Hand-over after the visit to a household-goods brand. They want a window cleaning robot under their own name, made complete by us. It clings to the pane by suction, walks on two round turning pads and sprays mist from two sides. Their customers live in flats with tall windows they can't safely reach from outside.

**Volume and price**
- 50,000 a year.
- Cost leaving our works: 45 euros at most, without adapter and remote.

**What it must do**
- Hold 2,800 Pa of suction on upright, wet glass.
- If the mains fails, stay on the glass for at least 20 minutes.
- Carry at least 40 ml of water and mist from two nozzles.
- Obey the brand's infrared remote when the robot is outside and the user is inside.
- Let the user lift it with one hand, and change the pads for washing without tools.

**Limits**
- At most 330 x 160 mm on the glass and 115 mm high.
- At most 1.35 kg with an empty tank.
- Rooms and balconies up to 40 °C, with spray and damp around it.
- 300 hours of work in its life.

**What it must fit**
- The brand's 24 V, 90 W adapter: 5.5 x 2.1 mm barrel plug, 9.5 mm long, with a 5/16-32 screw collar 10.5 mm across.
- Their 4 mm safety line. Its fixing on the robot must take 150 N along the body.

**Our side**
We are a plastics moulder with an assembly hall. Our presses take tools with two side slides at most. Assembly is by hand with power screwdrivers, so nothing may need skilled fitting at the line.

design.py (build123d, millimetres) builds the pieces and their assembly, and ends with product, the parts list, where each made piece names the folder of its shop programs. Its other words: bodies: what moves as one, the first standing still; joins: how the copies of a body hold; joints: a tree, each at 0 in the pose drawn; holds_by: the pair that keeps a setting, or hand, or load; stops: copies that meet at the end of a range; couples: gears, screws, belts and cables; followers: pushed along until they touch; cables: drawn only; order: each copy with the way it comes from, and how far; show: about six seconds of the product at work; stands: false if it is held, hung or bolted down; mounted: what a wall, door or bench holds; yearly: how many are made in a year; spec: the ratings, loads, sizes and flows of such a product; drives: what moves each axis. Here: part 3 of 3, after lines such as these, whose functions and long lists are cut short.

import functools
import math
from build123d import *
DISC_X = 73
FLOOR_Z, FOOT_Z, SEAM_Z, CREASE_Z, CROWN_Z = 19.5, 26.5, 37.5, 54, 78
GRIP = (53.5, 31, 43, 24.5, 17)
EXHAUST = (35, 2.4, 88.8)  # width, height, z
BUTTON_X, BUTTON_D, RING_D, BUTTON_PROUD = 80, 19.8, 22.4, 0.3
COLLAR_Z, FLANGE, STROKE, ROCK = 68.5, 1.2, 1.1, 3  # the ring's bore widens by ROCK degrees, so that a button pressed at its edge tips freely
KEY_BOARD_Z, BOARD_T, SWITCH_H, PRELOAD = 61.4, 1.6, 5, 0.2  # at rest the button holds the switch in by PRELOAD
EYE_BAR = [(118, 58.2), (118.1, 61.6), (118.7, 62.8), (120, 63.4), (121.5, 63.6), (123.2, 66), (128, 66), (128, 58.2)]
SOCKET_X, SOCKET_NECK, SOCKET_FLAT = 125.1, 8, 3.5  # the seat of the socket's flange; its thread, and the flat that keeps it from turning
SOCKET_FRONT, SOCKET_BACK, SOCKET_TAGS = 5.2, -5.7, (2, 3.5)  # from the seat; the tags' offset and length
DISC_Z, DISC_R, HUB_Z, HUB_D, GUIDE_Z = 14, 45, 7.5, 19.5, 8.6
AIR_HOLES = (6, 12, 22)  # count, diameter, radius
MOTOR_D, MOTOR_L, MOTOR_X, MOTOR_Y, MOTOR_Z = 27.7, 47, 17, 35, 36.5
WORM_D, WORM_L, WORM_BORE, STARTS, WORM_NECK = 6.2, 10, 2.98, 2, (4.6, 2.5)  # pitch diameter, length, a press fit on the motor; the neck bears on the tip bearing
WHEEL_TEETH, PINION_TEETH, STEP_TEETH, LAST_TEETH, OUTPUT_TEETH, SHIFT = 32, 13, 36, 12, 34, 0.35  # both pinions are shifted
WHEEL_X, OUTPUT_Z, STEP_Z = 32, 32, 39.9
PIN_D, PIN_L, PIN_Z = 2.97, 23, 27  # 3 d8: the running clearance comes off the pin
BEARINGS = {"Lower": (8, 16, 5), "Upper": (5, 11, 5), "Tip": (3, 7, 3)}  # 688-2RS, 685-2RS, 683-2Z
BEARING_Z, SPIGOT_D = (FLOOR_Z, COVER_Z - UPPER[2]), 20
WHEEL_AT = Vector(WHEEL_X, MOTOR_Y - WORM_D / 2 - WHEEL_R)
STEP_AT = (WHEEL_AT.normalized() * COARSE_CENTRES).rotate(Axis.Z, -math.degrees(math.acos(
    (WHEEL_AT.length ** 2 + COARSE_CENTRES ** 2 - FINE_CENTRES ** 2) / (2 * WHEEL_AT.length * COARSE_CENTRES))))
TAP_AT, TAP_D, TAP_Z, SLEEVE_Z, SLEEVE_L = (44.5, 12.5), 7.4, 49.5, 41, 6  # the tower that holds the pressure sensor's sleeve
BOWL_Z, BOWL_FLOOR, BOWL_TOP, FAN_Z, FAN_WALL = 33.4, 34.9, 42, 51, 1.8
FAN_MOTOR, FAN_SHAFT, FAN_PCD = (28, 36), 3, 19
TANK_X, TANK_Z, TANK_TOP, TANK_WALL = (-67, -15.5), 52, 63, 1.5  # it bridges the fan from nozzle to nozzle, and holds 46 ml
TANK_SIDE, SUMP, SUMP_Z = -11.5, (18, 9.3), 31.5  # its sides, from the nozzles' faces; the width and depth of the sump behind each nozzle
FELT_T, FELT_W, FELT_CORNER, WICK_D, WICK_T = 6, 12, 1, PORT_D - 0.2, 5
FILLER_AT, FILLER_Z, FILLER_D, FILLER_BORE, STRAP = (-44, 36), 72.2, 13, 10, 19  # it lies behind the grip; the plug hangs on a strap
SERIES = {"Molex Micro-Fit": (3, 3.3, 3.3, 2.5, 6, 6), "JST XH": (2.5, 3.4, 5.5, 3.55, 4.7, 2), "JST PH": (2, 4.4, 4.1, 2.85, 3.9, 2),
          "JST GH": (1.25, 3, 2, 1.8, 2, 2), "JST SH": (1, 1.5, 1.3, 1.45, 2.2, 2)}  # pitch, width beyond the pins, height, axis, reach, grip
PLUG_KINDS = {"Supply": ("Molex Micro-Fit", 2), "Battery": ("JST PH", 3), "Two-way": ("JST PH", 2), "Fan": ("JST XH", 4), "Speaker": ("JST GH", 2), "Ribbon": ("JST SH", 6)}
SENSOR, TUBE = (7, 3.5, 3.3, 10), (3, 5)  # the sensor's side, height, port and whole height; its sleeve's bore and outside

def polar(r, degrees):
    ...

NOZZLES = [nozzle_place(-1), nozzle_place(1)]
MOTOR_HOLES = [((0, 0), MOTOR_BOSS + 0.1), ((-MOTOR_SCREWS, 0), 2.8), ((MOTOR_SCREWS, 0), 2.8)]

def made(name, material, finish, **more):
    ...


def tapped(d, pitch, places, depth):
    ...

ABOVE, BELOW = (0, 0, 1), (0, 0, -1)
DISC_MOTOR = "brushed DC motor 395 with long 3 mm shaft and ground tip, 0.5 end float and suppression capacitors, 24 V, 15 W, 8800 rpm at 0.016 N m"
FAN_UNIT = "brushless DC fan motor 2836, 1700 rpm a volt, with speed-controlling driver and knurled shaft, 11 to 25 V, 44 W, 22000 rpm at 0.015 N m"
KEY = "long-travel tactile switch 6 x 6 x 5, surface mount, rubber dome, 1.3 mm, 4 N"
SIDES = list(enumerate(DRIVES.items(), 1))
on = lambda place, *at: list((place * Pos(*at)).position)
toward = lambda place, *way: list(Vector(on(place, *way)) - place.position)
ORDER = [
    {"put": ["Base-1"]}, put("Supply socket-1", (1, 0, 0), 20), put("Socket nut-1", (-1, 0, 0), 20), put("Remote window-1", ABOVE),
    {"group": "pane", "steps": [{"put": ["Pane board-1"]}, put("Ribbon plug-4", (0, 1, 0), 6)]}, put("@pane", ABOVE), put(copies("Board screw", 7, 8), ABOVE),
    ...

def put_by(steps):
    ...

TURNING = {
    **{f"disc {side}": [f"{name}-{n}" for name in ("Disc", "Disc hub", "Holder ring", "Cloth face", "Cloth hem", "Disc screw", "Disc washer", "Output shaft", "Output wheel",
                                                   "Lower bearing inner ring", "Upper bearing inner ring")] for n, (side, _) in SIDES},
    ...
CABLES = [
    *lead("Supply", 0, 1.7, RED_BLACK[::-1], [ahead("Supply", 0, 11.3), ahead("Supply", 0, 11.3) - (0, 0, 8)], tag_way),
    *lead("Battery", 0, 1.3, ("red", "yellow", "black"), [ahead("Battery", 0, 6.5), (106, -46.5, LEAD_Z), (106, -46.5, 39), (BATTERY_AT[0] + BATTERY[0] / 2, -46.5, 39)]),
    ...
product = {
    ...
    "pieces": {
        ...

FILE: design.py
        **made("Tank", "ABS", "#b9d3e0 plastic"), **made("Tank lid", "ABS", "#b9d3e0 plastic"), **made("Filler plug", "silicone", "light grey rubber"),
        **made("Nozzle", "ABS", "#101010 plastic"), **made("Wick", "felt", "white felt"), **made("Wick leg", "felt", "white felt"), **made("Wick mat", "felt", "white felt"),
        **made("Battery pad", "foam", "black foam"), **made("Main board", "FR4", "green"), **made("Button board", "FR4", "green"), **made("Pane board", "FR4", "green"),
        "Disc motor": {"bought": DISC_MOTOR, "material": "steel", "finish": "zinc steel", "grams": 95, "threads": tapped(2.5, 0.45, [at for at, _ in MOTOR_HOLES[1:]], 3)},
        "Disc motor shaft": {"bought": DISC_MOTOR, "material": "steel", "finish": "steel", "grams": 1},
        "Fan motor": {"bought": FAN_UNIT, "material": "steel", "finish": "zinc steel", "grams": 68, "threads": tapped(2.5, 0.45, [tuple(polar(FAN_PCD / 2, a))[:2] for a in (0, 120, 240)], 4)},
        "Fan motor shaft": {"bought": FAN_UNIT, "material": "steel", "finish": "steel", "grams": 1},
        **{f"{name} bearing {ring} ring": {"bought": f"BEARING 68{sizes[0]}"} for name, sizes in BEARINGS.items() for ring in ("inner", "outer")},
        "Gear pin": {"bought": f"hardened and ground pin 3 d8 x {PIN_L}", "material": "bearing steel 100Cr6", "finish": "steel", "grams": 1.2},
        "Gear bush": {"bought": "sintered bronze bush 3 x 6 x 4", "material": "sintered bronze SINT-A50, oil-soaked", "finish": "brass", "grams": 0.56},
        "Seal face": {"bought": "self-adhesive PTFE washer 76 x 82 x 0.5, etched on its back", "material": "PTFE", "finish": "white plastic", "grams": 0.8},
        "Spigot O-ring": {"bought": f"ORING {SPIGOT_D}x1.5"}, "Mist O-ring": {"bought": "ORING 13x1.5"},
        "Mist disc": {"bought": "piezo mesh atomiser disc 16 mm, 110 kHz, 1.5 W, with leads", "material": "stainless steel", "finish": "#3a3a3e plastic", "grams": 1},
        "Battery": {"bought": "lithium battery pack 14.8 V 0.65 Ah, with protection and thermistor", "material": "plastic", "finish": "blue plastic", "grams": 70},
        "Speaker": {"bought": "mylar loudspeaker 20 mm, 8 ohm, 0.5 W, with leads", "material": "steel", "finish": "zinc steel", "grams": 2.5},
        "Pressure sensor": {"bought": "pressure sensor XGZP6859D, 0 to -10 kPa, 3.3 V", "material": "pps", "finish": "black plastic", "grams": 0.4},
        "Pressure tube": {"bought": f"silicone tube {TUBE[0]} x {TUBE[1]}, {SLEEVE_L} long", "material": "silicone", "finish": "clear", "grams": 0.1},
        "Tank vent": {"bought": "self-adhesive ePTFE vent membrane 7.6 mm", "material": "plastic", "finish": "white plastic", "grams": 0.02},
        **{f"{kind} plug": {"bought": f"{series} plug housing, {ways} ways, with crimps", "material": "pa6", "finish": "white plastic", "grams": 0.04 * ways * SERIES[series][0]} for kind, (series, ways) in PLUG_KINDS.items()},
        "Supply socket": {"bought": "screw-lock DC panel socket 5.5 x 2.1, 30 V 5 A, with solder tags", "material": "brass", "finish": "black plastic", "grams": 3,
                          "threads": [{"male": True, "d": SOCKET_NECK, "pitch": 0.75, "from": [0, 0, 0], "to": [0, 0, SOCKET_BACK]}]},
        "Socket nut": {"bought": "thin panel nut M8x0.75, hexagon 10, 2 thick, brass", "material": "brass", "finish": "nickel", "grams": 0.69,
                       "threads": [{"male": False, "d": SOCKET_NECK, "pitch": 0.75, "from": [0, 0, 0], "to": [0, 0, 2]}]},
        "Switch": {"bought": KEY, "material": "pa6", "finish": "black plastic", "grams": 0.25}, "Switch plunger": {"bought": KEY, "material": "pom", "finish": "grey plastic", "grams": 0.03},
        **{f"{name} screw": {"bought": "TAPPING 2.9x9.5"} for name in ("Shell", "Drive", "Chamber", "Fan", "Tank")},
        "Grip screw": {"bought": "TAPPING 2.9x22"}, "Board screw": {"bought": "TAPPING 2.9x8"}, "Nozzle screw": {"bought": "TAPPING 2.9x8"},
        "Motor screw": {"bought": "ISO7045 M2.5x5 with nylon locking patch"}, "Disc screw": {"bought": "ISO7045 M3x8 with nylon locking patch"},
        "Disc washer": {"bought": "large washer M3, 3.2 x 9 x 0.8, ISO 7093", "material": "steel", "finish": "zinc steel", "grams": 0.35},
    },
    "bodies": {**TURNING, "body": [name for name in put_by(ORDER) if not any(name in names for names in TURNING.values())]},
    "joins": [
        ["Inlay-1", "Shell-1", "glue"], ["Light ring-1", "Shell-1", "glue"], ["Speaker-1", "Shell-1", "glue"], ["Switch-1", "Button board-1", "solder"],
        ["Pressure sensor-1", "Main board-1", "solder"], ["Pressure tube-1", "Chamber cover-1", "press"], ["Pressure tube-1", "Pressure sensor-1", "press"],
        ["Impeller-1", "Fan motor shaft-1", "press"], ["Impeller-1", "Impeller shroud-1", "weld"], ["Tank lid-1", "Tank-1", "weld"], ["Filler plug-1", "Tank lid-1", "press"],
        ["Chamber gasket-1", "Chamber cover-1", "glue"], ["Inlet gasket-1", "Chamber cover-1", "glue"], ["Battery pad-1", "Battery-1", "glue"], ["Battery pad-2", "Battery-1", "glue"],
        ["Tank vent-1", "Tank lid-1", "glue"], ["Remote window-1", "Base-1", "glue"],
        *([f"{a}-{n}", f"{b}-{n}", how] for n in (1, 2) for a, b, how in (
            ("Worm", "Disc motor shaft", "press"), ("Output wheel", "Output shaft", "press"), ("Holder ring", "Disc", "snap"), ("Cloth face", "Cloth hem", "sew"),
            ("Disc", "Disc hub", "overmould"), ("Seal face", "Seal foam", "glue"), ("Tip bearing inner ring", "Disc motor shaft", "glue"),
            ("Lower bearing inner ring", "Output shaft", "press"), ("Upper bearing inner ring", "Output shaft", "press"),
            ("Lower bearing outer ring", "Gear tray", "press"), ("Upper bearing outer ring", "Gear cover", "press"))),
        *([f"Seal foam-{n}", "Base-1", "glue"] for n in (1, 2)),
        *([f"{a}-{k}", f"{b}-{(k + 1) // 2}", "press"] for k in range(1, 5) for a, b in (("Gear pin", "Gear tray"), ("Gear bush", "Step gear"))),
    ],
    "joints": [
        {"name": "disc A", "type": "hinge", "on": "disc A", "moves": "body", "at": [-DISC_X, 0, FLOOR_Z], "axis": BELOW},
        {"name": "disc B", "type": "hinge", "on": "body", "moves": "disc B", "at": [DISC_X, 0, FLOOR_Z], "axis": ABOVE},
        *({"name": f"{name} {side}", "type": "hinge", "on": "body", "moves": f"{name} {side}", "at": on(place, *at), "axis": toward(place, *axis)} for _, (side, place) in SIDES for name, at, axis in (
            ("step gear", (STEP_AT.X, STEP_AT.Y, STEP_Z), ABOVE), ("worm wheel", (WHEEL_AT.X, WHEEL_AT.Y, MOTOR_Z), ABOVE),
            ("rotor", (MOTOR_X, MOTOR_Y, MOTOR_Z), (1, 0, 0)))),
        {"name": "fan", "type": "hinge", "on": "body", "moves": "fan", "at": [0, 0, FAN_Z], "axis": BELOW},
        {"name": "button", "type": "slide", "on": "body", "moves": "button", "at": [BUTTON_X, 0, COLLAR_Z], "axis": BELOW, "range": [0, STROKE], "holds_by": "hand"},  # pressed by a finger
        {"name": "switch", "type": "slide", "on": "body", "moves": "switch", "at": [BUTTON_X, 0, KEY_BOARD_Z + BOARD_T], "axis": BELOW, "range": [0, STROKE]},
    ],
    "followers": [{"joint": "switch", "between": ["Switch plunger-1", "Button-1"], "toward": -1}],  # the switch's dome returns the button
    "stops": [{"joint": "button", "at": 0, "between": ["Button-1", "Light ring-1"]}, {"joint": "button", "at": STROKE, "between": ["Button-1", "Switch-1"]}],
    "couples": [{"follows": f"{follower} {side}", "drive": f"{leader} {side}", "ratio": ratio, "between": [f"{a}-{n}", f"{b}-{n}"]} for n, (side, _) in SIDES for follower, leader, ratio, a, b in (
        ("step gear", "disc", -OUTPUT_TEETH / LAST_TEETH, "Step gear", "Output wheel"), ("worm wheel", "step gear", -STEP_TEETH / PINION_TEETH, "Worm wheel", "Step gear"),
        ("rotor", "worm wheel", WHEEL_TEETH / STARTS, "Worm", "Worm wheel"))],
    # discs: 0.016 N m x 125.5 x 0.6 (the worm passes 0.69) gives 1.2 N m at 70 rpm, for a pad's 36 N x 0.5 x 63 mm and the seal's 0.03 N m; the bridges' 1.4 A give the peak
    # fan: at 22,000 rpm and 5 l/s the impeller gives 2,750 Pa and volute and diffuser 850, of which the ducts lose 300; the controller holds 2,800 Pa
    "drives": [*({"joint": f"disc {side}", "by": [f"Disc motor-{n}", f"Disc motor shaft-{n}"], "rated": 1.2, "peak": 2, "speed": 420} for n, (side, _) in SIDES),
               {"joint": "fan", "by": ["Fan motor-1", "Fan motor shaft-1"], "rated": 0.015, "peak": 0.025, "speed": 132000}],
    "stands": False, "mounted": ["Cloth face-1"],  # nothing is fastened: 72 N of suction under both pads holds it on an upright pane, drawn level
    "cables": CABLES,
    "order": ORDER,
    "show": [{"move": {"button": STROKE}, "seconds": 0.3}, {"move": {"button": 0, "fan": 720}, "seconds": 0.5},
             *({"move": {"disc A": swing, "disc B": -450 * k, "fan": 720 + 1440 * k}, "seconds": 1.3} for k, swing in enumerate((35, -35, 35, 0), 1))],
    "spec": {"size": [291, 145, 102], "grams": 1100, "volts": 24, "watts": 90,
             "loads": [{"joint": "disc A", "newton_metres": 2}, {"joint": "disc B", "newton_metres": 2},
                       {"on": "Shell-1", "newtons": 150, "way": [1, 0, 0], "at": [EYE_BAR[0][0], 0, EYE_BAR[0][1] + 0.5]}],
             "flows": [{"of": "air", "in": [DISC_X, AIR_HOLES[2], DISC_Z - 6], "out": [GRIP[0] - 7, 0, EXHAUST[2]], "bore": 2},
                       *({"of": "water", "in": [*FILLER_AT, TANK_TOP - 2], "out": on(place, FELT_W / 2 + 0.6, 0, TANK_SIDE - SUMP[1] / 2), "bore": 1} for place in NOZZLES)]},
}
